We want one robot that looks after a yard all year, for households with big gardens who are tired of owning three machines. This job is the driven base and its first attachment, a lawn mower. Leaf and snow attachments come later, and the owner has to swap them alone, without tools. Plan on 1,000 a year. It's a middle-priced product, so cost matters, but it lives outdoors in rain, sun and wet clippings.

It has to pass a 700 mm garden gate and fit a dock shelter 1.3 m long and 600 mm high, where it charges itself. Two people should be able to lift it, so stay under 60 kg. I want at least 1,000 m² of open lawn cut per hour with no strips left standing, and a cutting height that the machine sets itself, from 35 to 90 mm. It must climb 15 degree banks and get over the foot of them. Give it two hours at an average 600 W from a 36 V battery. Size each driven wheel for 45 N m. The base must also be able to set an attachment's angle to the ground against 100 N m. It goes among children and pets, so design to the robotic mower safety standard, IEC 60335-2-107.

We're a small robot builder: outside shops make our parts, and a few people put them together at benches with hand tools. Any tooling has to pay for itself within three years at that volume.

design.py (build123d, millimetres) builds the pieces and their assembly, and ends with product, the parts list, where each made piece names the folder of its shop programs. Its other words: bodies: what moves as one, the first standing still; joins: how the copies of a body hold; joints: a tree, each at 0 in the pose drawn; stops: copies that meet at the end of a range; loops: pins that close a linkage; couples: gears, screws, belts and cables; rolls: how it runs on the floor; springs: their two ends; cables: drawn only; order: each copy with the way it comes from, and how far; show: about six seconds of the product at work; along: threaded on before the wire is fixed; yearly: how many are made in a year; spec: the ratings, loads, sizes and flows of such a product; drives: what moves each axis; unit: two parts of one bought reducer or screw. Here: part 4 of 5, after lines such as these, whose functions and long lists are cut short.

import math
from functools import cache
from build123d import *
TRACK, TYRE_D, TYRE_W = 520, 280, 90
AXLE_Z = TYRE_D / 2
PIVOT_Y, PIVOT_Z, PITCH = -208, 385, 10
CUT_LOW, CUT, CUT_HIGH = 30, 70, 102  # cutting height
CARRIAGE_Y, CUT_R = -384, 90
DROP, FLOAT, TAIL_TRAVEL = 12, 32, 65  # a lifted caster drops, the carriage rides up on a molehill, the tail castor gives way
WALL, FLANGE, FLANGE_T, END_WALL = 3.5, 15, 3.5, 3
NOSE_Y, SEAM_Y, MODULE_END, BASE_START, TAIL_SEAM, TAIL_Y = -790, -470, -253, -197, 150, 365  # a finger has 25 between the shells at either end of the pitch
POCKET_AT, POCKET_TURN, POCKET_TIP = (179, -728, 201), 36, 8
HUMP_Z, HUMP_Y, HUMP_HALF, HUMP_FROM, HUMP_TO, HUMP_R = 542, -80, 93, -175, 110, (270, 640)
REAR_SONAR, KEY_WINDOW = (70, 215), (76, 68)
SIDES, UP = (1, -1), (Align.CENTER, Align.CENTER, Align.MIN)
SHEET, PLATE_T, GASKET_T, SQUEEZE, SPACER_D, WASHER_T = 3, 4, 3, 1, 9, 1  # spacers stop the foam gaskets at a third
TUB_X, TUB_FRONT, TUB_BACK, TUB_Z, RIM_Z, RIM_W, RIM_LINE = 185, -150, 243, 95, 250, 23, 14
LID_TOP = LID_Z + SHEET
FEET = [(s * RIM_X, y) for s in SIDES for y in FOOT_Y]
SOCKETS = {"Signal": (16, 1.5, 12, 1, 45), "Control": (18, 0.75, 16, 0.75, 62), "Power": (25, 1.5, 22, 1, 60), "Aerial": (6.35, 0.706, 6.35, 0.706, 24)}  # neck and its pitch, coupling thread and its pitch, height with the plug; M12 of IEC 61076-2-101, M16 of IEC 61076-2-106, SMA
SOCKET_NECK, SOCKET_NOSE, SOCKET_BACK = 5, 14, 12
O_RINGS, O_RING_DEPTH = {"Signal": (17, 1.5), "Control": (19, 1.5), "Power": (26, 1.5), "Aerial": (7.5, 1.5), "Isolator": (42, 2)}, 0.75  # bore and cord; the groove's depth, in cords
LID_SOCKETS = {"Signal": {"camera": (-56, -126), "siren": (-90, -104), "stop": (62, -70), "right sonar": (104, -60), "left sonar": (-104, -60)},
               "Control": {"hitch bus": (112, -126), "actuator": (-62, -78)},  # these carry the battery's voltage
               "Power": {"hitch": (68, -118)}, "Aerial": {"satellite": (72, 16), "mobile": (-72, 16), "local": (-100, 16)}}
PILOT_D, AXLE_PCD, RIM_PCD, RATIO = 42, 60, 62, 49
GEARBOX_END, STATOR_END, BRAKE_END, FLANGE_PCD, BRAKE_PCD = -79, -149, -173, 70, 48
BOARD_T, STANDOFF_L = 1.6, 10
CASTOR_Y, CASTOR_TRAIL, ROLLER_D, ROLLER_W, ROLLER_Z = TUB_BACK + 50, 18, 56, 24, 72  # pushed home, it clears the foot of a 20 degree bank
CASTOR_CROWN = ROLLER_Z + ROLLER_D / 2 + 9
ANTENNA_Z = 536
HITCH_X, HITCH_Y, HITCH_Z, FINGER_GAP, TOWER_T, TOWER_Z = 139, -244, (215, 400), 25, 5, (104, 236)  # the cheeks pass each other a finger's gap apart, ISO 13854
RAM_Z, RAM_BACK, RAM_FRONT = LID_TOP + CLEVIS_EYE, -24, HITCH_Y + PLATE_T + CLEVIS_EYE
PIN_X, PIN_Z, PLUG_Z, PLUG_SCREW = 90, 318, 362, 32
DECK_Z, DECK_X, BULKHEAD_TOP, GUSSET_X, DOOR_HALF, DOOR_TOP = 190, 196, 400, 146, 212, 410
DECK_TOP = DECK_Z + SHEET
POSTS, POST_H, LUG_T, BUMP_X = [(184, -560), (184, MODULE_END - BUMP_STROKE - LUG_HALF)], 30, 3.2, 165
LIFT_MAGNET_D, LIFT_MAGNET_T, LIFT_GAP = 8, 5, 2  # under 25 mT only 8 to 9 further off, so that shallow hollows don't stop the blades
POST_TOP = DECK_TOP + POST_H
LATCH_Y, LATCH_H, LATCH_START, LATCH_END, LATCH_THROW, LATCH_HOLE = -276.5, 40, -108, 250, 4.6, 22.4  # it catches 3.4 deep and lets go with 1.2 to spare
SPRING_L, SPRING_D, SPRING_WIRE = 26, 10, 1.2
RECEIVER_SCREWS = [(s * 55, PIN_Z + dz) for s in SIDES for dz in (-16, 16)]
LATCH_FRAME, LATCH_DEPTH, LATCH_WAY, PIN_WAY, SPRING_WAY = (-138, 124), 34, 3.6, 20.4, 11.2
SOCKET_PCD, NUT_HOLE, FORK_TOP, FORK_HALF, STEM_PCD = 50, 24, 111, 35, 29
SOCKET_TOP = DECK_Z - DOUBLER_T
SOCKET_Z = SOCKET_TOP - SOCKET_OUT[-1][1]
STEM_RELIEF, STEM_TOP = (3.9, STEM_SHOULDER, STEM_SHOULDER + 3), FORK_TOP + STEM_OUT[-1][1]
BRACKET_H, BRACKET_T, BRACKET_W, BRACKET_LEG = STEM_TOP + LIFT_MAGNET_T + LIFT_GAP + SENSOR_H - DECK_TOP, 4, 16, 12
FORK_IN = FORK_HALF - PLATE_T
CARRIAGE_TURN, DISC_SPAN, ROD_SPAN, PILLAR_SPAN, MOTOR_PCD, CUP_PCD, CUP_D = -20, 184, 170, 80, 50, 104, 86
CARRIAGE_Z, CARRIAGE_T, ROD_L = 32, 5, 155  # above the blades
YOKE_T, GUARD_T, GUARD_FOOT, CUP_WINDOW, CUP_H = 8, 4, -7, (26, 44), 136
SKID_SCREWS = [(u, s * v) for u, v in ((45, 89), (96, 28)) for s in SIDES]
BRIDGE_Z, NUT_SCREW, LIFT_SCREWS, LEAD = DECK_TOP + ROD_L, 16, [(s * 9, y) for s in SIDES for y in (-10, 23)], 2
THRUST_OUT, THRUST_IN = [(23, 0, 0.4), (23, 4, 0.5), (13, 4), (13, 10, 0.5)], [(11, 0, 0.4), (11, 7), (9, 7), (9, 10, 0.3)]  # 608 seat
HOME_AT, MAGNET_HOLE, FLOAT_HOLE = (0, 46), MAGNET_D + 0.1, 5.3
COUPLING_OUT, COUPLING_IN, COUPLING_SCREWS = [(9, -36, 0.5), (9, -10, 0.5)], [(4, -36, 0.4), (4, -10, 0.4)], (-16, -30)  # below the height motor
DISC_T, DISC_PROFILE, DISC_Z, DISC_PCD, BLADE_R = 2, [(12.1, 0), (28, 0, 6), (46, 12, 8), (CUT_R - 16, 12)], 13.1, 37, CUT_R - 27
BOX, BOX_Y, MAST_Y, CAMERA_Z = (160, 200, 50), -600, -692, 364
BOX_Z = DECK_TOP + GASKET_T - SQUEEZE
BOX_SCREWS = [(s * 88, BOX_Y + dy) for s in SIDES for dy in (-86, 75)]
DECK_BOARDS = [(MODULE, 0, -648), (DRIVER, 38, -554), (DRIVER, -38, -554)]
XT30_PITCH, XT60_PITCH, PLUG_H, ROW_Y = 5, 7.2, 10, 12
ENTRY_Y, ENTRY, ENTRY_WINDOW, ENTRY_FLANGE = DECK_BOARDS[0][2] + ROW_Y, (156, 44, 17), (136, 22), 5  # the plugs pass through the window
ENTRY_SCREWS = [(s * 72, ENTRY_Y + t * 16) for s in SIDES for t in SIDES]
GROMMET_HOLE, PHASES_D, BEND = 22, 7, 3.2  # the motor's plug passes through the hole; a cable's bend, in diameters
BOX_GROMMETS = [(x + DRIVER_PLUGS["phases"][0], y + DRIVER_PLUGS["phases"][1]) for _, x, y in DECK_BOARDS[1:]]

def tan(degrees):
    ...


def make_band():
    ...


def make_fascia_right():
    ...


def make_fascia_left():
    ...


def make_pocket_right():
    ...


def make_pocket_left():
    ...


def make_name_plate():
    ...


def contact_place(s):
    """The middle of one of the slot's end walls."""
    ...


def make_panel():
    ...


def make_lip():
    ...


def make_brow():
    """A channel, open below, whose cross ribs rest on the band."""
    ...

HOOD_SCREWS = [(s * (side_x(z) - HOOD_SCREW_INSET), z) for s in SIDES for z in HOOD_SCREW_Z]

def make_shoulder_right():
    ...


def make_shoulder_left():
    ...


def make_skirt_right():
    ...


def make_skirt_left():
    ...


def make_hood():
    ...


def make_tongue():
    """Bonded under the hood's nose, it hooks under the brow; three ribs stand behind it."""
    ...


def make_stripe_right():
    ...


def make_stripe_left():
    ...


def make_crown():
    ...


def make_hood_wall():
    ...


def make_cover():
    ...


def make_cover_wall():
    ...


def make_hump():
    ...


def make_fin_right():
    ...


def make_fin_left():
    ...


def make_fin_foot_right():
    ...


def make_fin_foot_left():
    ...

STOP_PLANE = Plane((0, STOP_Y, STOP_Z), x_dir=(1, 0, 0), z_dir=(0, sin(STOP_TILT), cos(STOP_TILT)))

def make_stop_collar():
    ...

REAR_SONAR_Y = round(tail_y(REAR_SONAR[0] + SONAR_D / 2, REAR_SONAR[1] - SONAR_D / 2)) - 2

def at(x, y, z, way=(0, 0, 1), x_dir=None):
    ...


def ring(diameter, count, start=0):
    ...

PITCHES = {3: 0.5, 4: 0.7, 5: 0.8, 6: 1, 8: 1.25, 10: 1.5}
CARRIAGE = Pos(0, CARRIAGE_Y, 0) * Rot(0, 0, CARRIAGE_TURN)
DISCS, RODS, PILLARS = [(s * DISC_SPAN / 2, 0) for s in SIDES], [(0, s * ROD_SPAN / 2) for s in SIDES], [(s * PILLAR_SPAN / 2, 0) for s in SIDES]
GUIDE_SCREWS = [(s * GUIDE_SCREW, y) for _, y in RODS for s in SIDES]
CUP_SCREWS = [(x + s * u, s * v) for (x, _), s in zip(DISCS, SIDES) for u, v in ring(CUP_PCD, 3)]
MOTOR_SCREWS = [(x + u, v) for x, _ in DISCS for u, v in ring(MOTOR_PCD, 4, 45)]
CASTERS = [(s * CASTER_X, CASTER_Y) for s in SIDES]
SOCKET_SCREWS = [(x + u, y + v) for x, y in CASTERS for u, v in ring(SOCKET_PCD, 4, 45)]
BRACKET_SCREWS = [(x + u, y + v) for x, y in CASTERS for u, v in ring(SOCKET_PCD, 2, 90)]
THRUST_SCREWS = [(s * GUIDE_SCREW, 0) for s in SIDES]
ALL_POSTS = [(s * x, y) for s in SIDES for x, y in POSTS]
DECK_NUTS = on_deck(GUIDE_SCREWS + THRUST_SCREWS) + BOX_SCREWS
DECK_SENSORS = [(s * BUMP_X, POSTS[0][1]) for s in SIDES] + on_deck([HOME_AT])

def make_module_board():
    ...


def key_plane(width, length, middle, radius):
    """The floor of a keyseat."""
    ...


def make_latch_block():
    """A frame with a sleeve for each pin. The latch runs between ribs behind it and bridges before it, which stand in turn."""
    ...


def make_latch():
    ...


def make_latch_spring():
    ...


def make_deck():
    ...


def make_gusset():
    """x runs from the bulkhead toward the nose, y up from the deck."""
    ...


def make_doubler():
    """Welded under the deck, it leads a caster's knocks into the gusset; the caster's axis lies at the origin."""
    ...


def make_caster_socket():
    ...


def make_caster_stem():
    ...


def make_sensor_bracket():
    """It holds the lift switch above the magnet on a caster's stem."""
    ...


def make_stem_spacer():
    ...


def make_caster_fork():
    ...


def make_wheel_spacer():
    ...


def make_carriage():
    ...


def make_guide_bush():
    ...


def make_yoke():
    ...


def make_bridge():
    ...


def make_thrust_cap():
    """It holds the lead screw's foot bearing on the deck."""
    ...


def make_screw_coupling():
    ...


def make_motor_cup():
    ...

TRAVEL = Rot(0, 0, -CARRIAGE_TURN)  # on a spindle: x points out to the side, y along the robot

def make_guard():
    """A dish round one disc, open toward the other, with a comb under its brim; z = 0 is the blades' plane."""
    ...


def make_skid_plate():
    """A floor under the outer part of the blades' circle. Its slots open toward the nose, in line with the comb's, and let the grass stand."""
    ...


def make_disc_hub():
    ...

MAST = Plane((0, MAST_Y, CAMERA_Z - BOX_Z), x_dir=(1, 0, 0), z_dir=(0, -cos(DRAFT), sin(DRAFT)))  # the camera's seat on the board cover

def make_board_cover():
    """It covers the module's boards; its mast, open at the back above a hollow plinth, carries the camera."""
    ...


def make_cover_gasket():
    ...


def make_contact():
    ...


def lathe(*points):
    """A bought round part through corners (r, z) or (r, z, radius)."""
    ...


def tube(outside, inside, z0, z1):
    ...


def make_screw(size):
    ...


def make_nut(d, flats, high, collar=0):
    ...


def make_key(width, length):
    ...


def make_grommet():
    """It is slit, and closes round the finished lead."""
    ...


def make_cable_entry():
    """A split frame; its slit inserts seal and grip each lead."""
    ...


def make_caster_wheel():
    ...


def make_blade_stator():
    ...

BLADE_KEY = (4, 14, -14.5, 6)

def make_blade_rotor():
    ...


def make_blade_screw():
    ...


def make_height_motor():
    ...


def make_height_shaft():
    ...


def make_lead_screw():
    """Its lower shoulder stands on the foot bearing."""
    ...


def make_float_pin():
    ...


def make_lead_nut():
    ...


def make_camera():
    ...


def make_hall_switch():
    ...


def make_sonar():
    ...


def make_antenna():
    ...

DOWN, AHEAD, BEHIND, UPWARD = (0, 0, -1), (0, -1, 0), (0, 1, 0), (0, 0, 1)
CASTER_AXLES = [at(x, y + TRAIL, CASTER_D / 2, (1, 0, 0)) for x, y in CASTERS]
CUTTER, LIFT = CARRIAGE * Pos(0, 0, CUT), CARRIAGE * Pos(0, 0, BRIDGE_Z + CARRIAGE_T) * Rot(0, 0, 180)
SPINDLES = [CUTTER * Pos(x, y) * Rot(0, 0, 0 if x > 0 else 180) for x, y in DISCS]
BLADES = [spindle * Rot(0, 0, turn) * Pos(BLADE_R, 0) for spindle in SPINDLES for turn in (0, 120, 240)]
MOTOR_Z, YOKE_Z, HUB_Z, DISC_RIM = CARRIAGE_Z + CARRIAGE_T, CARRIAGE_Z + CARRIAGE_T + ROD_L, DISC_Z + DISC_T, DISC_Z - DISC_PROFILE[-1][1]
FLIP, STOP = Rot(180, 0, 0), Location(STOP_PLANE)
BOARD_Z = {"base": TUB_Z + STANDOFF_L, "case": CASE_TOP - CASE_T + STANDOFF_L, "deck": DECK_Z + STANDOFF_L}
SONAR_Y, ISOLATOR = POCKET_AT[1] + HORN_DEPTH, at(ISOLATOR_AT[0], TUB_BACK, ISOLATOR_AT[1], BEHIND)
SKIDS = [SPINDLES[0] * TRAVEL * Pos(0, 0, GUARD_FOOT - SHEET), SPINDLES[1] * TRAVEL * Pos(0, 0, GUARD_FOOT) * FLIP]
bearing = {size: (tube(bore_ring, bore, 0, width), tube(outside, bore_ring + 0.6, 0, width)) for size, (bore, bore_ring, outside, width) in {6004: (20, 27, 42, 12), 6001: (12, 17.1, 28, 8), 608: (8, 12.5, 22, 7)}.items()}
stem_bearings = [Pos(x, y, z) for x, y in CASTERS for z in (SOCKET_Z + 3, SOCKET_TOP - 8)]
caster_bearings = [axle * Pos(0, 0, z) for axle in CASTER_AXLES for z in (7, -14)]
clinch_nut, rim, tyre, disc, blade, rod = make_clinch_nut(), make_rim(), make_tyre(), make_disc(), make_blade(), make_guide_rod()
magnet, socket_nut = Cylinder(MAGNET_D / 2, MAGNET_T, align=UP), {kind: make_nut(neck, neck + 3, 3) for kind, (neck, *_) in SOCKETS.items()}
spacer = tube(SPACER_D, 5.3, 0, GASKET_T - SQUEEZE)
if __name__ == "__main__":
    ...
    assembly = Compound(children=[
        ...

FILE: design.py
        *[at(s * REAR_SONAR[0], REAR_SONAR_Y, REAR_SONAR[1], BEHIND) * make_sonar() for s in SIDES],  # Rear sonar
        Location() * make_cover(),  # Cover-1
        at(0, BASE_START, 0, AHEAD) * make_cover_wall(),  # Cover wall-1
        Location() * make_hump(),  # Hump-1
        Pos(0, HUMP_Y, ANTENNA_Z) * make_antenna(),  # Antenna-1
        Location() * make_fin_right(),  # Fin right-1
        Location() * make_fin_left(),  # Fin left-1
        Location() * make_fin_foot_right(),  # Fin foot right-1
        Location() * make_fin_foot_left(),  # Fin foot left-1
        Location() * make_stop_collar(),  # Stop collar-1
        STOP * lathe((0, -36), (11, -36), (11, 0), (15, 0), (15, 8, 2), (6.1, 8), (6.1, 0), (0, 0)),  # Stop switch-1
        STOP * lathe((0, 4), (6, 4), (6, 13), (20, 13), (20, 21, 4), (8, 24), (0, 24)),  # Stop button-1
        STOP * tube(28, 22, -7, -3),  # Stop nut-1
        *[at(x, y, LID_TOP, DOWN) * tube(6, 5, -10, 0) for x, y in FEET],  # Foot insert
        *[at(x, y, RIM_Z - SHEET, DOWN) * make_screw("ISO4762 M5x16") for x, y in FEET],  # Foot screw
        # the module's frame
        Location() * make_deck(),  # Deck-1
        *[at(x, MODULE_END, DECK_TOP, (-1, 0, 0), AHEAD) * make_gusset() for x in (GUSSET_X + SHEET, -GUSSET_X)],  # Gusset
        *[place * make_doubler() for place in (Pos(*CASTERS[0], SOCKET_TOP), Pos(*CASTERS[1], DECK_Z) * Rot(0, 180, 0))],  # Doubler
        *[at(x, y, DECK_Z, DOWN) * clinch_nut for x, y in DECK_NUTS],  # Deck nut
        Location() * make_latch_block(),  # Latch block-1
        *[at(x, MODULE_END + SHEET, z, BEHIND) * make_screw("TAPPING 4.2x16") for x, z in RECEIVER_SCREWS],  # Block screw
        at(LATCH_START - SPRING_L, LATCH_Y, PIN_Z, (1, 0, 0)) * make_latch_spring(),  # Latch spring-1
        Location() * make_latch(),  # Latch-1
        at(0, MODULE_END - LATCH_DEPTH, PIN_Z + 13, AHEAD) * make_screw("TAPPING 4.2x19"),  # Latch screw-1
        Pos(*DECK_BOARDS[0][1:], BOARD_Z["deck"]) * make_module_board(),  # Module board-1
        Pos(0, 0, DECK_TOP - SQUEEZE / 2) * make_cover_gasket(),  # Cover gasket-1
        *[Pos(x, y, DECK_TOP) * spacer for x, y in BOX_SCREWS],  # Cover spacer
        Pos(0, 0, BOX_Z) * make_board_cover(),  # Board cover-1
        *[Pos(x, y, BOX_Z + 4) * make_screw("ISO7380 M4x12") for x, y in BOX_SCREWS],  # Cover screw
        Pos(0, ENTRY_Y, BOX_Z + BOX[2]) * make_cable_entry(),  # Cable entry-1
        *[Pos(x, y, BOX_Z + BOX[2] + ENTRY_FLANGE) * make_screw("TAPPING 4.2x16") for x, y in ENTRY_SCREWS],  # Entry screw
        *[Pos(x, y, BOX_Z + BOX[2]) * make_grommet() for x, y in BOX_GROMMETS],  # Wide grommet
        Pos(0, 0, BOX_Z) * Location(MAST) * make_camera(),  # Camera-1
        *[Pos(0, 0, BOX_Z) * Location(MAST) * Pos(s * 17, 0, 3) * make_screw("TAPPING 2.9x9.5") for s in SIDES],  # Camera screw
        *[Pos(x, y, DECK_TOP) * make_hall_switch() for x, y in DECK_SENSORS[:2]],  # Bump sensor
        CARRIAGE * Pos(*HOME_AT, DECK_TOP) * make_hall_switch(),  # Home sensor-1
        *[at(x, y, DECK_Z, DOWN) * make_screw("ISO7380 M4x10") for x, y in DECK_SENSORS],  # Sensor screw
        # casters
        *[Pos(x, y, SOCKET_Z) * make_caster_socket() for x, y in CASTERS],  # Caster socket
        *[Pos(x, y, DECK_TOP) * make_screw("ISO7380 M5x20") for x, y in SOCKET_SCREWS],  # Socket screw
        *[place * bearing[6001][0] for place in stem_bearings],  # Stem bearing inner ring
        *[place * bearing[6001][1] for place in stem_bearings],  # Stem bearing outer ring
        *[Pos(x, y, SOCKET_Z + 11) * make_stem_spacer() for x, y in CASTERS],  # Stem spacer
        *[Pos(x, y, FORK_TOP) * make_caster_stem() for x, y in CASTERS],  # Caster stem
        *[Pos(x, y, SOCKET_TOP + DROP) * make_nut(10, 16, 8.4, 11.4) for x, y in CASTERS],  # Stem nut
        *[Pos(x, y, STEM_TOP) * Cylinder(LIFT_MAGNET_D / 2, LIFT_MAGNET_T, align=UP) for x, y in CASTERS],  # Lift magnet
        *[Pos(x, y, DECK_TOP) * make_sensor_bracket() for x, y in CASTERS],  # Sensor bracket
        *[Pos(x, y, DECK_TOP + BRACKET_T) * make_screw("ISO7380 M5x25") for x, y in BRACKET_SCREWS],  # Bracket screw
        *[at(x, y, DECK_TOP + BRACKET_H, DOWN, BEHIND) * make_hall_switch() for x, y in CASTERS],  # Lift sensor
        *[Pos(x, y, DECK_TOP + BRACKET_H + BRACKET_T) * make_screw("ISO7380 M4x10") for x, y in CASTERS],  # Lift sensor screw
        *[Pos(x, y) * make_caster_fork() for x, y in CASTERS],  # Caster fork
        *[at(x + u, y + v, FORK_TOP - PLATE_T, DOWN) * make_screw("ISO7380 M5x10") for x, y in CASTERS for u, v in ring(STEM_PCD, 4, 45)],  # Fork screw
        *[axle * make_caster_wheel() for axle in CASTER_AXLES],  # Caster wheel
        *[place * bearing[608][0] for place in caster_bearings],  # Caster bearing inner ring
        *[place * bearing[608][1] for place in caster_bearings],  # Caster bearing outer ring
        *[axle * turn * Pos(0, 0, -FORK_IN) * make_wheel_spacer() for axle in CASTER_AXLES for turn in (FLIP, Location())],  # Wheel spacer
        *[axle * Pos(0, 0, FORK_HALF) * make_screw("ISO4762 M6x80") for axle in CASTER_AXLES],  # Caster bolt
        *[axle * FLIP * Pos(0, 0, FORK_HALF) * make_nut(6, 10, 5.2, 7) for axle in CASTER_AXLES],  # Caster nut
        # cutting height
        *[CARRIAGE * Pos(x, y, DECK_TOP) * make_guide_bush() for x, y in RODS],  # Guide bush
        *[CARRIAGE * Pos(x, y, DECK_TOP + 5) * make_screw("ISO7380 M4x12") for x, y in GUIDE_SCREWS],  # Bush screw
        *[CUTTER * Pos(x, y, MOTOR_Z) * rod for x, y in RODS],  # Guide rod
        *[CARRIAGE * Pos(x, y, DECK_TOP) * rod for x, y in PILLARS],  # Pillar
        *[CUTTER * at(x, y, z, way) * make_screw("ISO4762 M6x16") for z, way in ((CARRIAGE_Z, DOWN), (YOKE_Z + YOKE_T, UPWARD)) for x, y in RODS],  # Rod screw
        *[CARRIAGE * at(x, y, z, way) * make_screw("ISO4762 M6x16") for z, way in ((DECK_Z, DOWN), (BRIDGE_Z + CARRIAGE_T, UPWARD)) for x, y in PILLARS],  # Pillar screw
        CUTTER * Pos(0, 0, CARRIAGE_Z) * make_carriage(),  # Carriage-1
        CUTTER * Pos(0, 0, YOKE_Z) * make_yoke(),  # Yoke-1
        CUTTER * Pos(0, 0, YOKE_Z) * make_lead_nut(),  # Lead nut-1
        *[CUTTER * Pos(0, s * NUT_SCREW, YOKE_Z) * make_float_pin() for s in SIDES],  # Float pin
        CUTTER * Pos(*HOME_AT, YOKE_Z) * magnet,  # Home magnet-1
        CARRIAGE * Pos(0, 0, DECK_TOP) * make_thrust_cap(),  # Thrust cap-1
        CARRIAGE * Pos(0, 0, DECK_TOP) * bearing[608][0],  # Foot bearing inner ring-1
        CARRIAGE * Pos(0, 0, DECK_TOP) * bearing[608][1],  # Foot bearing outer ring-1
        *[CARRIAGE * Pos(x, y, DECK_TOP + THRUST_OUT[1][1]) * make_screw("ISO7380 M4x10") for x, y in THRUST_SCREWS],  # Cap screw
        LIFT * Pos(0, 0, -CARRIAGE_T) * make_bridge(),  # Bridge-1
        LIFT * make_height_motor(),  # Height motor-1
        LIFT * make_height_shaft(),  # Height shaft-1
        LIFT * make_screw_coupling(),  # Screw coupling-1
        *[LIFT * at(8.5, 0, z, (1, 0, 0)) * lathe((0, 0), (2, 0), (2, -4.3), (1.25, -5), (0, -5)) for z in COUPLING_SCREWS],  # Set screw

        LIFT * make_lead_screw(),  # Lead screw-1
        *[LIFT * at(x, y, -CARRIAGE_T, DOWN) * make_screw("ISO7380 M4x12") for x, y in LIFT_SCREWS],  # Height motor screw
        # cutters
        *[spindle * Pos(0, 0, MOTOR_Z) * make_blade_stator() for spindle in SPINDLES],  # Blade stator
        *[spindle * Pos(0, 0, MOTOR_Z) * make_blade_rotor() for spindle in SPINDLES],  # Blade rotor
        *[CUTTER * at(x, y, CARRIAGE_Z, DOWN) * make_screw("ISO7380 M5x12") for x, y in MOTOR_SCREWS],  # Motor screw
        *[spindle * Pos(0, 0, MOTOR_Z) * make_motor_cup() for spindle in SPINDLES],  # Motor cup
        *[spindle * make_guard() for spindle in SPINDLES],  # Blade guard
        *[CUTTER * at(x, y, CARRIAGE_Z - GUARD_T, DOWN) * make_screw("TAPPING 4.2x19") for x, y in CUP_SCREWS],  # Guard screw
        *[spindle * Pos(0, 0, MOTOR_Z) * Location(key_plane(*BLADE_KEY)) * make_key(*BLADE_KEY[:2]) for spindle in SPINDLES],  # Disc key
        *[spindle * Pos(0, 0, HUB_Z) * make_disc_hub() for spindle in SPINDLES],  # Disc hub
        *[spindle * at(0, 0, HUB_Z - 3, DOWN) * tube(17, 6.4, 0, 3) for spindle in SPINDLES],  # Spindle washer
        *[spindle * at(0, 0, HUB_Z - 6, DOWN) * make_screw("ISO4762 M6x16") for spindle in SPINDLES],  # Spindle screw
        *[spindle * Pos(0, 0, DISC_Z) * FLIP * disc for spindle in SPINDLES],  # Cutting disc
        *[spindle * at(u, v, DISC_Z, DOWN) * make_screw("ISO7380 M4x10") for spindle in SPINDLES for u, v in ring(DISC_PCD, 4, 45)],  # Disc screw
        *[place * Pos(0, 0, DISC_RIM + DISC_T) * clinch_nut for place in BLADES],  # Blade nut
        *[place * blade for place in BLADES],  # Blade
        *[place * make_blade_screw() for place in BLADES],  # Blade screw
        *[place * make_skid_plate() for place in SKIDS],  # Skid plate
        *[spindle * TRAVEL * at(u, v, GUARD_FOOT - SHEET, DOWN) * make_screw("TAPPING 4.2x16") for spindle in SPINDLES for u, v in SKID_SCREWS],  # Skid screw
        # the module's shell
        Location() * make_fascia_right(),  # Fascia right-1
        Location() * make_fascia_left(),  # Fascia left-1
        Location() * make_name_plate(),  # Name plate-1
        Location() * make_panel(),  # Panel-1
        *[contact_place(s) * make_contact() for s in SIDES],  # Charging contact
        Location() * make_lip(),  # Lip-1
        Location() * make_pocket_right(),  # Pocket right-1
        Location() * make_pocket_left(),  # Pocket left-1
        *[at(s * POCKET_AT[0], SONAR_Y, POCKET_AT[2], AHEAD) * make_sonar() for s in SIDES],  # Ultrasonic sensor
        Location() * make_band(),  # Band-1
        Location() * make_brow(),  # Brow-1
        Location() * make_skirt_right(),  # Skirt right-1
        Location() * make_skirt_left(),  # Skirt left-1
        Location() * make_shoulder_right(),  # Shoulder right-1
        Location() * make_shoulder_left(),  # Shoulder left-1
        Location() * make_hood(),  # Hood-1
        at(0, MODULE_END + END_WALL, 0, AHEAD) * make_hood_wall(),  # Hood wall-1
        Location() * make_tongue(),  # Tongue-1
        *[at(x, MODULE_END + END_WALL, z, BEHIND) * make_screw("TAPPING 4.2x16") for x, z in HOOD_SCREWS],  # Hood screw
        Location() * make_stripe_right(),  # Stripe right-1
        Location() * make_stripe_left(),  # Stripe left-1
        Location() * make_crown(),  # Crown-1
        *[Pos(s * BUMP_X, POSTS[0][1], POST_TOP) * magnet for s in SIDES],  # Bump magnet
        *[Pos(x, y, DECK_TOP) * lathe((3, 0), (10, 0), (10, 2), (9, 4), (9, POST_H - 4), (10, POST_H - 2), (10, POST_H), (3, POST_H), (3, POST_H - 9), (0, POST_H - 9), (0, 9), (3, 9)) for x, y in ALL_POSTS],  # Shell post
        *[Pos(x, y, POST_TOP + LUG_T) * make_screw("ISO7380 M6x10") for x, y in ALL_POSTS],  # Lug screw
        *[at(x, y, DECK_Z, DOWN) * make_screw("ISO7380 M6x10") for x, y in ALL_POSTS],  # Post screw
    ])


# ---------------------------------------------------------------- the product
def n(name, *numbers):
    """Copies of a piece by number; one number n gives the first n."""
    return [f"{name}-{k}" for k in (range(1, numbers[0] + 1) if len(numbers) == 1 else range(numbers[0], numbers[1] + 1))]


def of(k, **counts):
    """The copies that belong to the k-th of several like units, which have so many of each piece."""
    return [copy for name, count in counts.items() for copy in n(name.replace("_", " "), (k - 1) * count + 1, k * count)]


def put(copies, way=None, travel=60, **more):
    return {"put": [copies] if isinstance(copies, str) else copies, **({"from": list(way), "travel": travel} if way else {}), **more}


def made(folder, material, finish):
    return {"folder": folder, "material": material, "finish": finish}


def bought(name, finish, material, grams, *threads):
    return {"bought": name, "finish": finish, "material": material, "grams": grams, **({"threads": list(threads)} if threads else {})}


def thread(d, x, y, z0, z1, male=False, pitch=None):
    return {"male": male, "d": d, "pitch": pitch or PITCHES[d], "from": [x, y, z0], "to": [x, y, z1]}


def lead(d, finish, *route):
    """A cable in straight runs and bends: a body's name, then the corners that lie on that body."""
    bodies, spots, body = [], [], None
    for item in route:
        if isinstance(item, str):
            body = item
        else:
            bodies.append(body)
            spots.append(Vector(item))
    ways = [(b - a).normalized() for a, b in zip(spots, spots[1:])]
    through = [(bodies[0], spots[0], ways[0])]
    for body, spot, before, after in zip(bodies[1:], spots[1:], ways, ways[1:]):
        back = BEND * d * tan(before.get_angle(after) / 2)
        through += [(body, spot - before * back, before), (body, spot + after * back, after)]
    return {"d": d, "finish": finish, "through": [[body, list(spot), list(way)] for body, spot, way in [*through, (bodies[-1], spots[-1], ways[-1])]]}


def over(z, start, *rest):
    """Up from the start to a height, and along it above the other places."""
    return [start, *((*place[:2], z) for place in (start, *rest))]


def jumper(z, *places):
    return [*over(z, *places), places[-1]]


def slack(plug, z, width):
    """A loop above the lid, so that the shell can be lifted off and laid aside before it is unplugged."""
    x, y, _ = plug
    return over(z, plug, (x, 210), (x + width, 210), (x + width, y + 40), (x + 2 * width, y + 40), (x + 2 * width, y + 90))


def plugs(board, places, z):
    return {name: (board[1] + x, board[2] + y, z + BOARD_T + PLUG_H) for name, (x, y) in places.items()}


def beside(place, dx, dy=0):
    return place[0] + dx, place[1] + dy, place[2]


NIGHT, GREY, BLUE, BLACK = "#10162b paint", "#b2b6ae paint", "#14b0f0 paint", "black plastic"
AL, AL_SHEET, STAINLESS, FREE_CUT, STEEL, ACETAL = "aluminium 6061-T6", "aluminium 5052-H32", "stainless steel 304", "stainless steel 303", "structural steel S355", "acetal (POM)"
GEARBOX, WHEEL_MOTOR, BRAKE = "planetary gearbox 72 mm, 49:1, keyed hollow output", "brushless motor 36 V 200 W 3000 rpm with Hall sensors and thermistor", "spring-applied brake 12 V 6 W, 1 N m"
BLADE_MOTOR = "brushless motor 36 V 250 W 4000 rpm with Hall sensors and thermistor, IP65"
ACTUATOR = "linear actuator 36 V 1200 N, 50 mm stroke, self-locking to 2500 N, with potentiometer and limit switches"
HEIGHT_MOTOR, SCREW_SET = "geared DC motor 36 V 6 W 150 rpm, self-locking, with encoder", "lead screw Tr10x2 with machined ends and flange nut"
STOP_SWITCH = "emergency stop switch, 22 mm, latching, two break contacts, IP65"
MAIN_SWITCH = "two-pole battery isolator switch 100 A 48 V with removable key, IP67"
TAIL_CASTOR = "spring-loaded swivel castor with a 56 x 24 wheel: 65 travel, 40 N preload, 0.3 N/mm"
PANEL_PLUGS = {"Signal": ("M12 8-pole shielded", 26, 3, 16), "Control": ("M16 6-pole shielded 5 A 60 V", 30, 3, 35), "Power": ("M22 4-pole 35 A", 70, 5, 50), "Aerial": ("SMA", 5, 1, 4)}  # kind, and grams of socket, nut and plug
SCREWS = {  # stainless; thread locker on every machine screw that has no lock nut
    "ISO7045 M3x6": ["Board screw"], "ISO7380 M4x10": ["Connector screw", "Sensor screw", "Lift sensor screw", "Cap screw", "Disc screw"], "ISO7380 M4x12": ["Lid screw", "Cover screw", "Bush screw", "Height motor screw"],
    "ISO7380 M5x10": ["Fork screw"], "ISO7380 M5x12": ["Motor screw"], "ISO7380 M5x20": ["Socket screw"], "ISO7380 M5x25": ["Bracket screw"], "ISO7380 M6x10": ["Post screw", "Lug screw"], "ISO7380 M6x16": ["Clevis screw"], "ISO7380 M6x25": ["Rim screw", "Anchor screw"],
    "ISO4026 M4x5": ["Set screw"], "ISO4762 M3x30": ["Brake screw"], "ISO4762 M4x12": ["Flange screw"], "ISO4762 M5x16": ["Foot screw"], "ISO4762 M5x20": ["Axle screw"], "ISO4762 M6x16": ["Rod screw", "Pillar screw", "Spindle screw"], "ISO4762 M6x80": ["Caster bolt"], "ISO4762 M8x16": ["Pin screw"], "ISO4762 M8x20": ["Hub screw"],
    "TAPPING 2.9x9.5": ["Camera screw"], "TAPPING 4.2x16": ["Block screw", "Hood screw", "Entry screw", "Skid screw"], "TAPPING 4.2x19": ["Latch screw", "Guard screw"],
    "ISO10511 M4": ["Switch nut", "Siren nut", "Isolator nut"], "ISO7040 M5": ["Case nut"], "ISO7040 M6": ["Caster nut", "Tower nut", "Castor nut"], "ISO7040 M10": ["Stem nut"], "CLINCH M4": ["Rim nut", "Deck nut", "Connector nut", "Blade nut"],
    "STUD M4x12": ["Switch stud", "Siren stud", "Isolator stud"], "STUD M5x14": ["Case stud"], "STUD M6x16": ["Tower stud", "Castor stud"], "STUD M6x25": ["Brace stud"], "INSERT M5x10": ["Foot insert"], "DIN6799 6": ["Pin clip"], "DIN6799 9": ["Bar clip"],
    "STANDOFF M3x10": ["Standoff"],  # the blind kind, whose closed foot keeps the floor tight
    "ORING 72x2": ["Axle O-ring"], **{f"ORING {bore}x{cord}": [f"{kind} O-ring"] for kind, (bore, cord) in O_RINGS.items()}, "FOOT 20x6": ["Buffer"], "MAGNET 6x3": ["Bump magnet", "Home magnet"],
    "BEARING 6004": ["Axle bearing inner ring", "Axle bearing outer ring"], "BEARING 6001": ["Stem bearing inner ring", "Stem bearing outer ring"],
    "BEARING 608": ["Caster bearing inner ring", "Caster bearing outer ring", "Foot bearing inner ring", "Foot bearing outer ring"],  # 6001 and 608 are the kind sealed on both sides, 2RS
}
HANDED = {"Fascia": GREY, "Pocket": BLACK, "Skirt": GREY, "Shoulder": NIGHT, "Stripe": BLUE, "Fender": NIGHT, "Sill": GREY, "Tail": NIGHT, "Bumper": GREY, "Fin": BLUE, "Fin foot": NIGHT}
PIECES = {
    **{f"{name} {hand}": made(f"{name} {hand}".lower().replace(" ", "_"), "ASA", finish) for name, finish in HANDED.items() for hand in ("right", "left")},
    **{name: made(name.lower().replace(" ", "_"), material, finish) for name, material, finish in [
        ("Hood", "ASA", NIGHT), ("Cover", "ASA", NIGHT), ("Brow", "ASA", "#14161c paint"), ("Hood wall", "ASA", BLACK), ("Cover wall", "ASA", BLACK), ("Band", "PC", "#2a2825 plastic"),
        ("Name plate", "ASA", "#ccd2c6 paint"), ("Panel", "ASA", "#11130e paint"), ("Lip", "ASA", BLUE), ("Crown", "ASA", "white paint"), ("Hump", "ASA", NIGHT), ("Stop collar", "ASA", "yellow paint"), ("Tongue", "ASA", BLACK),
        ("Charging contact", "brass C260", "nickel"), ("Tub", AL_SHEET, "aluminium"), ("Tub corner", "ASA", BLACK), ("Lid", AL_SHEET, "aluminium"), ("Lid rib", AL_SHEET, "aluminium"), ("Lid gasket", "foam", "black foam"),  # closed-cell EPDM
        ("Wall brace", AL_SHEET, "aluminium"), ("Lid doubler", AL_SHEET, "aluminium"), ("Cell holder", "PC-ABS V0", BLACK), ("Battery pad", "foam", "black foam"), ("Battery case", "galvanised steel DX51D", "zinc steel"),
        ("Main board", "FR4", "green"), ("Driver board", "FR4", "green"), ("Module board", "FR4", "green"),
        ("Axle housing", AL, "aluminium"), ("Wheel shaft", FREE_CUT, "stainless steel"), ("Axle sleeve", FREE_CUT, "stainless steel"), ("Hub", AL, "aluminium"), ("Rim", "PA6-GF30", GREY), ("Rim ring", AL_SHEET, "aluminium"), ("Hub cap", "PA6", BLUE),
        ("Clevis", AL, "aluminium"), ("Clevis pin", FREE_CUT, "stainless steel"), ("Tower", STEEL, "black paint"), ("Hitch", STEEL, "black paint"),
        ("Pivot bush", ACETAL, "white plastic"), ("Pivot bar", FREE_CUT, "stainless steel"), ("Guide pin", FREE_CUT, "stainless steel"),
        ("Latch block", "PA6-GF30", BLACK), ("Latch", STAINLESS, "stainless steel"), ("Latch spring", STAINLESS, "stainless steel"), ("Deck", AL_SHEET, "aluminium"), ("Gusset", AL_SHEET, "aluminium"),
        ("Board cover", "ASA", BLACK), ("Cover gasket", "foam", "black foam"), ("Doubler", AL_SHEET, "aluminium"),
        ("Caster socket", AL, "aluminium"), ("Caster stem", "alloy steel 42CrMo4", "zinc steel"), ("Stem spacer", AL, "aluminium"), ("Caster fork", STEEL, "zinc steel"), ("Wheel spacer", AL, "aluminium"), ("Sensor bracket", "PA6-GF30", BLACK),
        ("Guide bush", ACETAL, "white plastic"), ("Guide rod", FREE_CUT, "stainless steel"), ("Carriage", AL_SHEET, "aluminium"), ("Yoke", AL_SHEET, "aluminium"), ("Bridge", AL_SHEET, "aluminium"),
        ("Thrust cap", AL, "aluminium"), ("Skid plate", STAINLESS, "stainless steel"),
        ("Screw coupling", FREE_CUT, "stainless steel"), ("Motor cup", "PA6-GF30", BLACK), ("Blade guard", "PA6-GF30", BLACK), ("Disc hub", AL, "aluminium"), ("Cutting disc", AL_SHEET, "aluminium"), ("Blade", "stainless steel 420", "stainless steel")]},
    "Pillar": made("guide_rod", FREE_CUT, "stainless steel"),
    **{name: {"bought": size} for size, names in SCREWS.items() for name in names},
    "Wheel gearbox": bought(GEARBOX, "dark grey paint", "steel", 1400, *[thread(5, u, v, -SHEET, -15) for u, v in ring(AXLE_PCD, 4, 45)], *[thread(4, u, v, GEARBOX_END, GEARBOX_END + 9) for u, v in ring(FLANGE_PCD, 4, 45)]),
    "Gearbox output": bought(GEARBOX, "steel", "steel", 130),
    "Gearbox sun": bought(GEARBOX, "steel", "steel", 65),
    "Wheel stator": bought(WHEEL_MOTOR, "aluminium", "steel", 750, *[thread(3, u, v, STATOR_END, STATOR_END + 8) for u, v in ring(BRAKE_PCD, 3)]),
    "Wheel rotor": bought(WHEEL_MOTOR, "steel", "steel", 300),
    "Wheel brake": bought(BRAKE, "black paint", "steel", 260),
    "Brake disc": bought(BRAKE, "steel", "steel", 35),
    "Axle seal": bought("shaft seal 25 x 35 x 7, NBR", "black rubber", "rubber NBR", 6),
    "Gearbox key": bought("parallel key DIN 6885 A 5 x 5 x 22", "steel", "steel C45", 4),
    "Hub key": bought("parallel key DIN 6885 A 6 x 6 x 28", "steel", "steel C45", 8),
    "Disc key": bought("parallel key DIN 6885 A 4 x 4 x 14", "steel", "steel C45", 2),
    "Hub washer": bought("thick washer DIN 6340, 8.4 x 23 x 4", "zinc steel", "steel", 11),
    "Pin washer": bought("thick washer DIN 6340, 8.4 x 23 x 4", "zinc steel", "steel", 11),
    "Spindle washer": bought("thick washer DIN 6340, 6.4 x 17 x 3", "zinc steel", "steel", 5),
    "Axle washer": bought("bonded sealing washer for M5, 9 x 1", "zinc steel", "steel", 0.3),
    "Clevis washer": bought("bonded sealing washer for M6, 11 x 1", "zinc steel", "steel", 0.5),
    **{name: bought("spacer 5.3 x 9 x 2", "aluminium", "aluminium", 0.2) for name in ("Lid spacer", "Cover spacer")},
    "Tyre": bought("lug tyre 11 x 3.50-6, foam-filled", "black rubber", "rubber NR", 1700),
    "Caster wheel": bought("polyurethane castor wheel 100 x 40 for two ball bearings", "black plastic", "PP", 170),
    "Tail castor": bought(TAIL_CASTOR, "zinc steel", "steel", 400),
    "Tail fork": bought(TAIL_CASTOR, "zinc steel", "steel", 200),
    "Tail roller": bought(TAIL_CASTOR, BLACK, "PA6", 60),
    "Cable entry": bought("split cable entry frame 156 x 44 with slit inserts, IP65", BLACK, "PA6", 70),
    "Wide grommet": bought("slit conical grommet for a 22 mm hole and a 7 mm cable", "black rubber", "rubber EPDM", 3),
    "Pole grommet": bought("open grommet for a 14 mm hole in 1.5 mm sheet", "black rubber", "rubber EPDM", 1),
    "Siren": bought("piezo alarm siren 12 V 2 W, IP65", BLACK, "ABS", 35),
    "Vent": bought("snap-in membrane vent, 12 mm", BLACK, "PA6", 2),
    "Cell pack": bought("lithium-ion cell pack 10S8P of 21700 cells, 36 V 38.4 Ah", "#2fa84f plastic", "steel", 5700),
    "Battery manager": bought("battery protection board 10S 80 A with balancer and thermistor", "green", "FR4", 110),
    "Contactor": bought("sealed contactor 100 A, 12 V coil", BLACK, "PA6", 160),
    "Fuse": bought("MIDI fuse 60 A 58 V in its holder", BLACK, "PA6", 40),
    "Main switch": bought(MAIN_SWITCH, BLACK, "PA6", 150),
    "Switch key": bought(MAIN_SWITCH, "red plastic", "PA6", 10),
    "Navigation computer": bought("single-board computer 5 V 10 W with Wi-Fi, Bluetooth, LTE modem and heat sink", "green", "FR4", 90),
    "Satellite receiver": bought("RTK satellite receiver board 5 V with inertial sensor", "#b02020 plastic", "FR4", 20),
    "Antenna": bought("combined GNSS, LTE and Wi-Fi antenna 50 x 50 with a coaxial lead for each", BLACK, "ABS", 50),
    "Stop switch": bought(STOP_SWITCH, BLACK, "PA6", 35, thread(22, 0, 0, 0, -12, True, 1)),
    "Stop button": bought(STOP_SWITCH, "red plastic", "PA6", 10),
    "Stop nut": bought("ring nut M22 x 1", BLACK, "PA6", 3, thread(22, 0, 0, -3, -7, False, 1)),
    "Pitch actuator": bought(ACTUATOR, "aluminium", "aluminium", 850),
    "Actuator rod": bought(ACTUATOR, "stainless steel", STAINLESS, 130),
    "Coupling plug": bought("floating blind-mate plug, 4 power contacts of 35 A, 8 signal contacts and a shielded USB insert, IP67", BLACK, "PA6", 45),
    "Coupling socket": bought("blind-mate socket, 4 power contacts of 35 A, 8 signal contacts and a shielded USB insert, IP67", BLACK, "PA6", 45),
    "Camera": bought("USB camera 5 V, 120 degrees, IP67, with its flange seal", BLACK, "ABS", 30),
    **{name: bought("sealed ultrasonic range sensor 5 V, 25 mm, 0.2 to 4 m", "#050505 plastic", "ABS", 18) for name in ("Ultrasonic sensor", "Rear sonar")},
    **{name: bought("potted Hall switch 5 V, on at 35 mT, off at 25 mT", BLACK, "PA6", 9, thread(4, 0, 0, 0, 8)) for name in ("Bump sensor", "Lift sensor", "Home sensor")},
    "Lift magnet": bought("neodymium magnet 8 x 5, N38", "nickel", "steel", 1.9),
    "Shell post": bought("rubber bobbin mount 20 x 30, 40 Shore A, M6 in both ends", "black rubber", "rubber NR", 24, thread(6, 0, 0, 0, 9), thread(6, 0, 0, POST_H, POST_H - 9)),
    "Height motor": bought(HEIGHT_MOTOR, "zinc steel", "steel", 170, *[thread(4, x, y, 0, 8) for x, y in LIFT_SCREWS]),
    "Height shaft": bought(HEIGHT_MOTOR, "steel", "steel", 15),
    "Lead screw": bought(SCREW_SET, "stainless steel", STAINLESS, 65),
    "Lead nut": bought(SCREW_SET, "brass", "brass", 45, *[thread(4, 0, s * NUT_SCREW, 0, -6) for s in SIDES]),
    "Float pin": bought("shoulder screw 5 x 40, M4", "stainless steel", STAINLESS, 9, thread(4, 0, 0, 0, -8, True)),
    "Blade stator": bought(BLADE_MOTOR, "aluminium", "steel", 800, *[thread(5, u, v, 0, 10) for u, v in ring(MOTOR_PCD, 4, 45)]),
    "Blade rotor": bought(BLADE_MOTOR, "steel", "steel", 330, thread(6, 0, 0, -24, -7)),
    "Blade screw": bought("slotted shoulder screw M4 with a 7 x 1.1 shoulder and a locking patch", "stainless steel", STAINLESS, 3, thread(4, 0, 0, 1.1, 6, True)),
}
for kind, (neck, neck_pitch, nose_d, nose_pitch, _) in SOCKETS.items():
    name, socket_grams, nut_grams, plug_grams = PANEL_PLUGS[kind]
    PIECES |= {
        f"{kind} socket": bought(f"{name} panel socket, IP67", "nickel", "brass", socket_grams, thread(neck, 0, 0, -SHEET, SOCKET_NECK, True, neck_pitch), thread(nose_d, 0, 0, SOCKET_NECK, SOCKET_NOSE, True, nose_pitch)),
        f"{kind} nut": bought(f"lock nut of the {name} panel socket", "nickel", "brass", nut_grams, thread(neck, 0, 0, 0, 3, False, neck_pitch)),
        f"{kind} plug": bought(f"{name} cable plug, IP67", BLACK, "PA6", plug_grams, thread(nose_d, 0, 0, SOCKET_NECK + 1, SOCKET_NOSE, False, nose_pitch)),
    }
HANDS = {1: "right", 2: "left"}


def pair(*names):
    return [f"{name} {hand}-1" for name in names for hand in HANDS.values()]


def on_lid(part):
    return [copy for kind, sockets in LID_SOCKETS.items() for copy in n(f"{kind} {part}", len(sockets))]


BODIES = {
    "base": ["Tub-1"],
    "tail fork": ["Tail fork-1"], "tail roller": ["Tail roller-1"], "switch key": ["Switch key-1"],
    "hitch": ["Hitch-1", "Clevis-2", "Clevis pin-2", "Pin clip-2", "Coupling plug-1", *of(1, Clevis_screw=2, Buffer=4, Pivot_bush=2, Guide_pin=2, Pin_washer=2, Pin_screw=2, Connector_nut=2, Connector_screw=2)],
    "actuator": ["Pitch actuator-1"], "actuator rod": ["Actuator rod-1"], "stop button": ["Stop button-1"],
    "module": ["Deck-1", *n("Standoff", 21, 32), *n("Board screw", 21, 32), *n("Driver board", 3, 4), *of(2, Connector_nut=2, Connector_screw=2), *pair("Fascia", "Pocket", "Skirt", "Shoulder", "Stripe"),
               *of(1, Gusset=2, Doubler=2, Deck_nut=10, Latch_block=1, Block_screw=4, Latch_spring=1, Latch_screw=1, Coupling_socket=1, Module_board=1, Cover_gasket=1, Cover_spacer=4, Board_cover=1, Cover_screw=4,
                   Cable_entry=1, Entry_screw=4, Wide_grommet=2, Camera=1, Camera_screw=2, Bump_sensor=2, Home_sensor=1, Sensor_screw=3, Sensor_bracket=2, Bracket_screw=4, Lift_sensor=2, Lift_sensor_screw=2,
                   Caster_socket=2, Socket_screw=8, Stem_bearing_outer_ring=4, Guide_bush=2, Bush_screw=4, Pillar=2, Pillar_screw=4, Bridge=1, Height_motor=1, Height_motor_screw=4, Thrust_cap=1, Cap_screw=2, Foot_bearing_outer_ring=1,
                   Name_plate=1, Panel=1, Charging_contact=2, Lip=1, Ultrasonic_sensor=2, Band=1, Brow=1, Hood=1, Hood_wall=1, Tongue=1, Hood_screw=4, Crown=1, Bump_magnet=2, Shell_post=4, Lug_screw=4, Post_screw=4)],
    "latch": ["Latch-1"], "lead screw": of(1, Lead_screw=1, Height_shaft=1, Screw_coupling=1, Set_screw=2, Foot_bearing_inner_ring=1), "lead nut": of(1, Lead_nut=1, Float_pin=2),
    "carriage": of(1, Carriage=1, Guide_rod=2, Rod_screw=4, Yoke=1, Home_magnet=1, Blade_stator=2, Motor_screw=8, Motor_cup=2, Blade_guard=2, Guard_screw=6, Skid_plate=2, Skid_screw=8),
    **{f"blade {k}": [f"Blade-{k}"] for k in range(1, 7)},
}
JOINTS = [
    # the pitch sets a module's rake against the ground; the casters carry its weight
    {"name": "pitch", "type": "hinge", "on": "base", "moves": "hitch", "at": [0, PIVOT_Y, PIVOT_Z], "axis": [-1, 0, 0], "range": [-PITCH, PITCH]},
    {"name": "actuator swing", "type": "hinge", "on": "base", "moves": "actuator", "at": [0, RAM_BACK, RAM_Z], "axis": [1, 0, 0], "range": [-3, 3]},
    {"name": "actuator stroke", "type": "slide", "on": "actuator", "moves": "actuator rod", "at": [0, RAM_FRONT, RAM_Z], "axis": list(AHEAD), "range": [-25, 25]},
    {"name": "release", "type": "slide", "on": "hitch", "moves": "module", "at": [0, HITCH_Y, PIN_Z], "axis": list(AHEAD), "range": [0, 60], "comes_out": True, "after": {"latch": LATCH_THROW}, "holds_by": ["Latch-1", "Guide pin-1"]},
    {"name": "latch", "type": "slide", "on": "module", "moves": "latch", "at": [0, LATCH_Y, PIN_Z], "axis": [-1, 0, 0], "range": [0, LATCH_THROW]},
    {"name": "cutting height", "type": "slide", "on": "module", "moves": "lead nut", "at": [0, CARRIAGE_Y, DECK_Z], "axis": list(UPWARD), "range": [CUT_LOW - CUT, CUT_HIGH - CUT]},
    {"name": "float", "type": "slide", "on": "lead nut", "moves": "carriage", "at": [0, CARRIAGE_Y, CUT + YOKE_Z], "axis": list(UPWARD), "range": [0, FLOAT], "holds_by": "load"},  # the yoke only rests on the nut: a molehill lifts it, and it falls back
    {"name": "lead screw", "type": "hinge", "on": "module", "moves": "lead screw", "at": [0, CARRIAGE_Y, BRIDGE_Z], "axis": list(UPWARD)},
    {"name": "tail castor", "type": "turn-slide", "on": "base", "moves": "tail fork", "at": [0, CASTOR_Y, CASTOR_CROWN + TAIL_TRAVEL], "axis": list(UPWARD), "range": [0, TAIL_TRAVEL], "holds_by": ["Tail castor-1", "Tail fork-1"]},
    {"name": "tail roller", "type": "hinge", "on": "tail fork", "moves": "tail roller", "at": [0, CASTOR_Y + CASTOR_TRAIL, ROLLER_Z], "axis": [1, 0, 0]},
    {"name": "main switch", "type": "hinge", "on": "base", "moves": "switch key", "at": list(ISOLATOR.position), "axis": list(BEHIND), "range": [0, 90], "holds_by": ["Main switch-1", "Switch key-1"]},
    {"name": "stop button", "type": "slide", "on": "base", "moves": "stop button", "at": list(STOP_PLANE.origin), "axis": list(-STOP_PLANE.z_dir), "range": [0, 4], "holds_by": ["Stop switch-1", "Stop button-1"]},
]
STOPS = [("cutting height", CUT_LOW - CUT, "Yoke-1", "Guide bush-1"), ("cutting height", CUT_HIGH - CUT, "Carriage-1", "Guide bush-1"), ("float", 0, "Yoke-1", "Lead nut-1"), ("float", FLOAT, "Yoke-1", "Float pin-1"),
         ("latch", 0, "Latch-1", "Latch screw-1"), ("latch", LATCH_THROW, "Latch-1", "Latch screw-1"), ("tail castor.slide", TAIL_TRAVEL, "Tail fork-1", "Tail castor-1")]
JOINS = [
    *[[copy, "Tub-1", "press"] for copy in of(1, Rim_nut=12, Tower_stud=2, Case_stud=4, Castor_stud=4, Isolator_stud=2, Standoff=12)],
    *[[copy, "Wall brace-1", "press"] for copy in n("Brace stud", 2)],
    *[[copy, "Battery case-1", "press"] for copy in n("Standoff", 13, 20) + n("Switch stud", 4)],
    *[[copy, "Deck-1", "press"] for copy in n("Standoff", 21, 32) + n("Deck nut", 10) + n("Connector nut", 3, 4)],
    *[[copy, "Hitch-1", "press"] for copy in of(1, Connector_nut=2, Pivot_bush=2)],
    *[[copy, "Hitch-1", "glue"] for copy in n("Buffer", 4)],
    *[[copy, "Deck-1", "weld"] for copy in of(1, Gusset=2, Doubler=2)], *[[copy, "Lid-1", "weld"] for copy in of(1, Lid_rib=2, Lid_doubler=1)], ["Wall brace-1", "Tub-1", "weld"],  # TIG
    ["Vent-1", "Lid-1", "snap"], *[[copy, "Board cover-1", "snap"] for copy in n("Wide grommet", 2)], *[[copy, "Battery case-1", "snap"] for copy in n("Pole grommet", 3)],
    *[[copy, "Lid-1", "press"] for copy in n("Siren stud", 2)], *[[copy, "Tub-1", "glue"] for copy in n("Tub corner", 4)],
    *[[copy, "Cell holder-1", "glue"] for copy in n("Battery pad", 2)], *[[copy, "Cell holder-2", "glue"] for copy in [*n("Battery pad", 3, 4), "Battery manager-1"]],
    ["Home magnet-1", "Yoke-1", "glue"], ["Foot bearing inner ring-1", "Lead screw-1", "glue"],
    # the shells are bonded with two-part polyurethane, and their seams filled before painting
    *[[a, b, "glue"] for a, b in (pair("Fascia"), pair("Tail"), pair("Bumper"), ("Tongue-1", "Hood-1"), ("Band-1", "Brow-1"), ("Hood wall-1", "Hood-1"), ("Crown-1", "Hood-1"), ("Lip-1", "Panel-1"), ("Cover wall-1", "Cover-1"), ("Hump-1", "Cover-1"), ("Stop collar-1", "Cover-1"), ("Antenna-1", "Hump-1"))],
]
ORDER, DRIVES, COUPLES = [], [], []

for k, s in zip(HANDS, SIDES):
    hand, (caster_x, caster_y) = HANDS[k], CASTERS[k - 1]
    BODIES |= {
        f"{hand} wheel": of(k, Wheel_shaft=1, Gearbox_output=1, Axle_bearing_inner_ring=2, Axle_sleeve=2, Gearbox_key=1, Hub_key=1, Hub=1, Hub_washer=1, Hub_screw=1, Rim=2, Tyre=1, Rim_ring=1, Rim_screw=5, Hub_cap=1),
        f"{hand} rotor": of(k, Wheel_rotor=1, Gearbox_sun=1, Brake_disc=1),
        f"{hand} swivel": of(k, Stem_bearing_inner_ring=2, Stem_spacer=1),
        f"{hand} caster": of(k, Caster_stem=1, Caster_fork=1, Fork_screw=4, Stem_nut=1, Lift_magnet=1, Caster_bearing_inner_ring=2, Wheel_spacer=2, Caster_bolt=1, Caster_nut=1),
        f"{hand} caster wheel": of(k, Caster_wheel=1, Caster_bearing_outer_ring=2),
        f"{hand} disc": of(k, Blade_rotor=1, Disc_key=1, Disc_hub=1, Spindle_washer=1, Spindle_screw=1, Cutting_disc=1, Disc_screw=4, Blade_nut=3, Blade_screw=3),
    }
    JOINTS += [
        {"name": f"{hand} wheel", "type": "hinge", "on": "base", "moves": f"{hand} wheel", "at": [s * TRACK / 2, 0, AXLE_Z], "axis": [1, 0, 0]},
        {"name": f"{hand} rotor", "type": "hinge", "on": "base", "moves": f"{hand} rotor", "at": [s * 70, 0, AXLE_Z], "axis": [1, 0, 0]},
        {"name": f"{hand} caster", "type": "hinge", "on": "module", "moves": f"{hand} swivel", "at": [caster_x, caster_y, SOCKET_Z], "axis": list(UPWARD)},
        {"name": f"{hand} drop", "type": "slide", "on": f"{hand} swivel", "moves": f"{hand} caster", "at": [caster_x, caster_y, SOCKET_Z], "axis": list(UPWARD), "range": [-DROP, 0], "holds_by": "load"},  # the ground holds it up; it drops when the nose is picked up
        {"name": f"{hand} caster wheel", "type": "hinge", "on": f"{hand} caster", "moves": f"{hand} caster wheel", "at": list(CASTER_AXLES[k - 1].position), "axis": [1, 0, 0]},
        {"name": f"{hand} disc", "type": "hinge", "on": "carriage", "moves": f"{hand} disc", "at": list(SPINDLES[k - 1].position), "axis": list(UPWARD)},
        *[{"name": f"blade {b}", "type": "hinge", "on": f"{hand} disc", "moves": f"blade {b}", "at": list(BLADES[b - 1].position), "axis": list(UPWARD)} for b in range(3 * k - 2, 3 * k + 1)],
    ]
    STOPS += [(f"{hand} drop", 0, f"Caster stem-{k}", f"Stem bearing inner ring-{2 * k - 1}"), (f"{hand} drop", -DROP, f"Stem nut-{k}", f"Stem bearing inner ring-{2 * k}")]
    DRIVES += [
        {"joint": f"{hand} wheel", "by": of(k, Wheel_stator=1, Wheel_rotor=1), "rated": 23, "peak": 45, "speed": 364, "brake": True},  # 0.64 N m x 49 x 0.75; 0.89 m/s in the open, 0.3 m/s in reverse and within 1 m of an echo
        {"joint": f"{hand} disc", "by": of(k, Blade_stator=1, Blade_rotor=1), "rated": 0.6, "peak": 1.2, "speed": 24000},
    ]
    COUPLES += [{"follows": f"{hand} rotor", "drive": f"{hand} wheel", "ratio": RATIO, "between": of(k, Gearbox_sun=1, Gearbox_output=1), "unit": True}]
    JOINS += [
        *[[copy, f"Wheel shaft-{k}", "press"] for copy in of(k, Axle_bearing_inner_ring=2)],
        [f"Gearbox output-{k}", f"Wheel shaft-{k}", "glue"], *[[copy, f"Wheel rotor-{k}", "glue"] for copy in of(k, Gearbox_sun=1, Brake_disc=1)],  # low-strength retaining compound, which a puller parts
        *[[copy, f"Caster socket-{k}", "press"] for copy in of(k, Stem_bearing_outer_ring=2)], [f"Axle seal-{k}", f"Axle housing-{k}", "press"], [f"Hub cap-{k}", f"Hub-{k}", "snap"],
        *[[f"Tyre-{k}", copy, "press"] for copy in of(k, Rim=2)],
        *[[copy, f"Caster wheel-{k}", "press"] for copy in of(k, Caster_bearing_outer_ring=2)], *[[copy, f"Cutting disc-{k}", "press"] for copy in of(k, Blade_nut=3)],
        *[[copy, f"{name} {hand}-1", "press"] for copy, name in zip(of(k, Foot_insert=2), ("Fender", "Tail"))],
        *[[f"{a} {hand}-1", f"{b} {hand}-1", "glue"] for a, b in (("Pocket", "Fascia"), ("Skirt", "Fascia"), ("Shoulder", "Skirt"), ("Sill", "Fender"), ("Tail", "Fender"), ("Bumper", "Tail"), ("Fin", "Fin foot"))],
        *[[f"{a} {hand}-1", b, "glue"] for a, b in (("Fascia", "Band-1"), ("Fascia", "Name plate-1"), ("Fascia", "Panel-1"), ("Shoulder", "Band-1"), ("Shoulder", "Brow-1"), ("Stripe", "Hood-1"), ("Fender", "Cover-1"), ("Tail", "Cover-1"), ("Fender", "Cover wall-1"), ("Fin", "Cover-1"), ("Fin foot", "Cover-1"), ("Pocket", f"Ultrasonic sensor-{k}"), ("Bumper", f"Rear sonar-{k}"), ("Fascia", f"Bump magnet-{k}"))],
        [f"Charging contact-{k}", "Panel-1", "glue"], [f"Lift magnet-{k}", f"Caster stem-{k}", "glue"],
    ]
    axle_rings, stem_rings, wheel_rings = ([[f"{name} bearing {ring_name} ring-{b}" for ring_name in ("inner", "outer")] for b in (2 * k - 1, 2 * k)] for name in ("Axle", "Stem", "Caster"))
    outward, inward, right, left_way = (s, 0, 0), (-s, 0, 0), (1, 0, 0), (-1, 0, 0)
    ORDER += [
        {"group": f"{hand} axle", "steps": [put(f"Wheel shaft-{k}"), put(axle_rings[0], outward, 100), put(f"Axle sleeve-{2 * k - 1}", outward, 90), put(axle_rings[1], outward, 70), put(f"Axle housing-{k}", outward, 100), put(f"Axle sleeve-{2 * k}", outward), put(f"Axle seal-{k}", outward), put(of(k, Gearbox_key=1, Hub_key=1), BEHIND, 20), put(f"Axle O-ring-{k}", inward, 40)]},
        {"group": f"{hand} drive", "steps": [put(of(k, Wheel_gearbox=1, Gearbox_output=1, Gearbox_sun=1)), put(of(k, Wheel_stator=1, Wheel_rotor=1), inward, 30), put(of(k, Flange_screw=4), inward, 90), put(of(k, Wheel_brake=1, Brake_disc=1), inward, 30), put(of(k, Brake_screw=3), inward, 40)]},
        {"group": f"{hand} wheel", "steps": [put(f"Tyre-{k}"), put(f"Rim-{2 * k - 1}", inward), put(f"Rim-{2 * k}", outward)]},
        {"group": f"{hand} caster wheel", "steps": [put(f"Caster wheel-{k}"), put(wheel_rings[0], right, 30), put(wheel_rings[1], left_way, 30), put(f"Wheel spacer-{2 * k - 1}", right, 30), put(f"Wheel spacer-{2 * k}", left_way, 30)]},
        {"group": f"{hand} fork", "steps": [put(f"Caster fork-{k}"), put(f"Caster stem-{k}", UPWARD, 20), put(of(k, Fork_screw=4), DOWN, 80), put(f"@{hand} caster wheel", DOWN, 100), put(f"Caster bolt-{k}", right, 80), put(f"Caster nut-{k}", left_way, 20)]},
        {"group": f"{hand} socket", "steps": [put(f"Caster socket-{k}"), put(stem_rings[0], UPWARD, 70), put(f"Stem spacer-{k}", UPWARD), put(stem_rings[1], UPWARD, 20)]},
        {"group": f"{hand} lift switch", "steps": [put(f"Sensor bracket-{k}"), put(f"Lift sensor-{k}", DOWN), put(f"Lift sensor screw-{k}", UPWARD, 20)]},
        {"group": f"{hand} disc", "steps": [put(f"Cutting disc-{k}"), put(of(k, Blade_nut=3), UPWARD, 20), put(f"Disc hub-{k}", UPWARD, 20), put(of(k, Disc_screw=4), DOWN, 30), put(of(k, Blade=3), DOWN, 20), put(of(k, Blade_screw=3), DOWN, 20)]},
        {"group": f"{hand} fascia", "steps": [put(f"Fascia {hand}-1"), put(f"Pocket {hand}-1", AHEAD, 80), put(f"Ultrasonic sensor-{k}", BEHIND, 40), put(f"Bump magnet-{k}", DOWN, 20)]},
    ]


def each(names, way, travel=60):
    return [put(name, way, travel) for name in names]


def sided(step):
    """The steps for the right side, then the left."""
    return [one for k, s in zip(HANDS, SIDES) for one in step(k, HANDS[k], (s, 0, 0))]


RIGHT, LEFT = (1, 0, 0), (-1, 0, 0)
ORDER += [
    {"group": "battery", "steps": [put("Cell holder-1"), put("Cell pack-1", UPWARD, 30), put("Cell holder-2", UPWARD, 30), put(n("Battery pad", 2), DOWN, 20), put([*n("Battery pad", 3, 4), "Battery manager-1"], UPWARD, 20)]},
    {"group": "case", "steps": [put("Battery case-1"), put(n("Standoff", 13, 20) + n("Switch stud", 4), DOWN, 20), put(of(1, Pole_grommet=3, Contactor=1, Fuse=1, Navigation_computer=1, Satellite_receiver=1), UPWARD, 30), put(n("Board screw", 13, 20) + n("Switch nut", 4), UPWARD, 30)]},
    {"group": "lid", "steps": [put("Lid-1"), put(n("Lid rib", 2), UPWARD, 20), put("Lid doubler-1", DOWN, 20), put(n("Siren stud", 2) + on_lid("O-ring"), DOWN, 20), put(on_lid("socket"), DOWN, 30), put([*on_lid("nut"), "Vent-1", "Siren-1", "Clevis-1"], UPWARD, 30),
                               put(n("Siren nut", 2), UPWARD, 40), put(n("Clevis washer", 2), DOWN, 20), put(n("Anchor screw", 2), DOWN, 40)]},
    {"group": "brace", "steps": [put("Wall brace-1"), put(n("Brace stud", 2), BEHIND, 30)]},
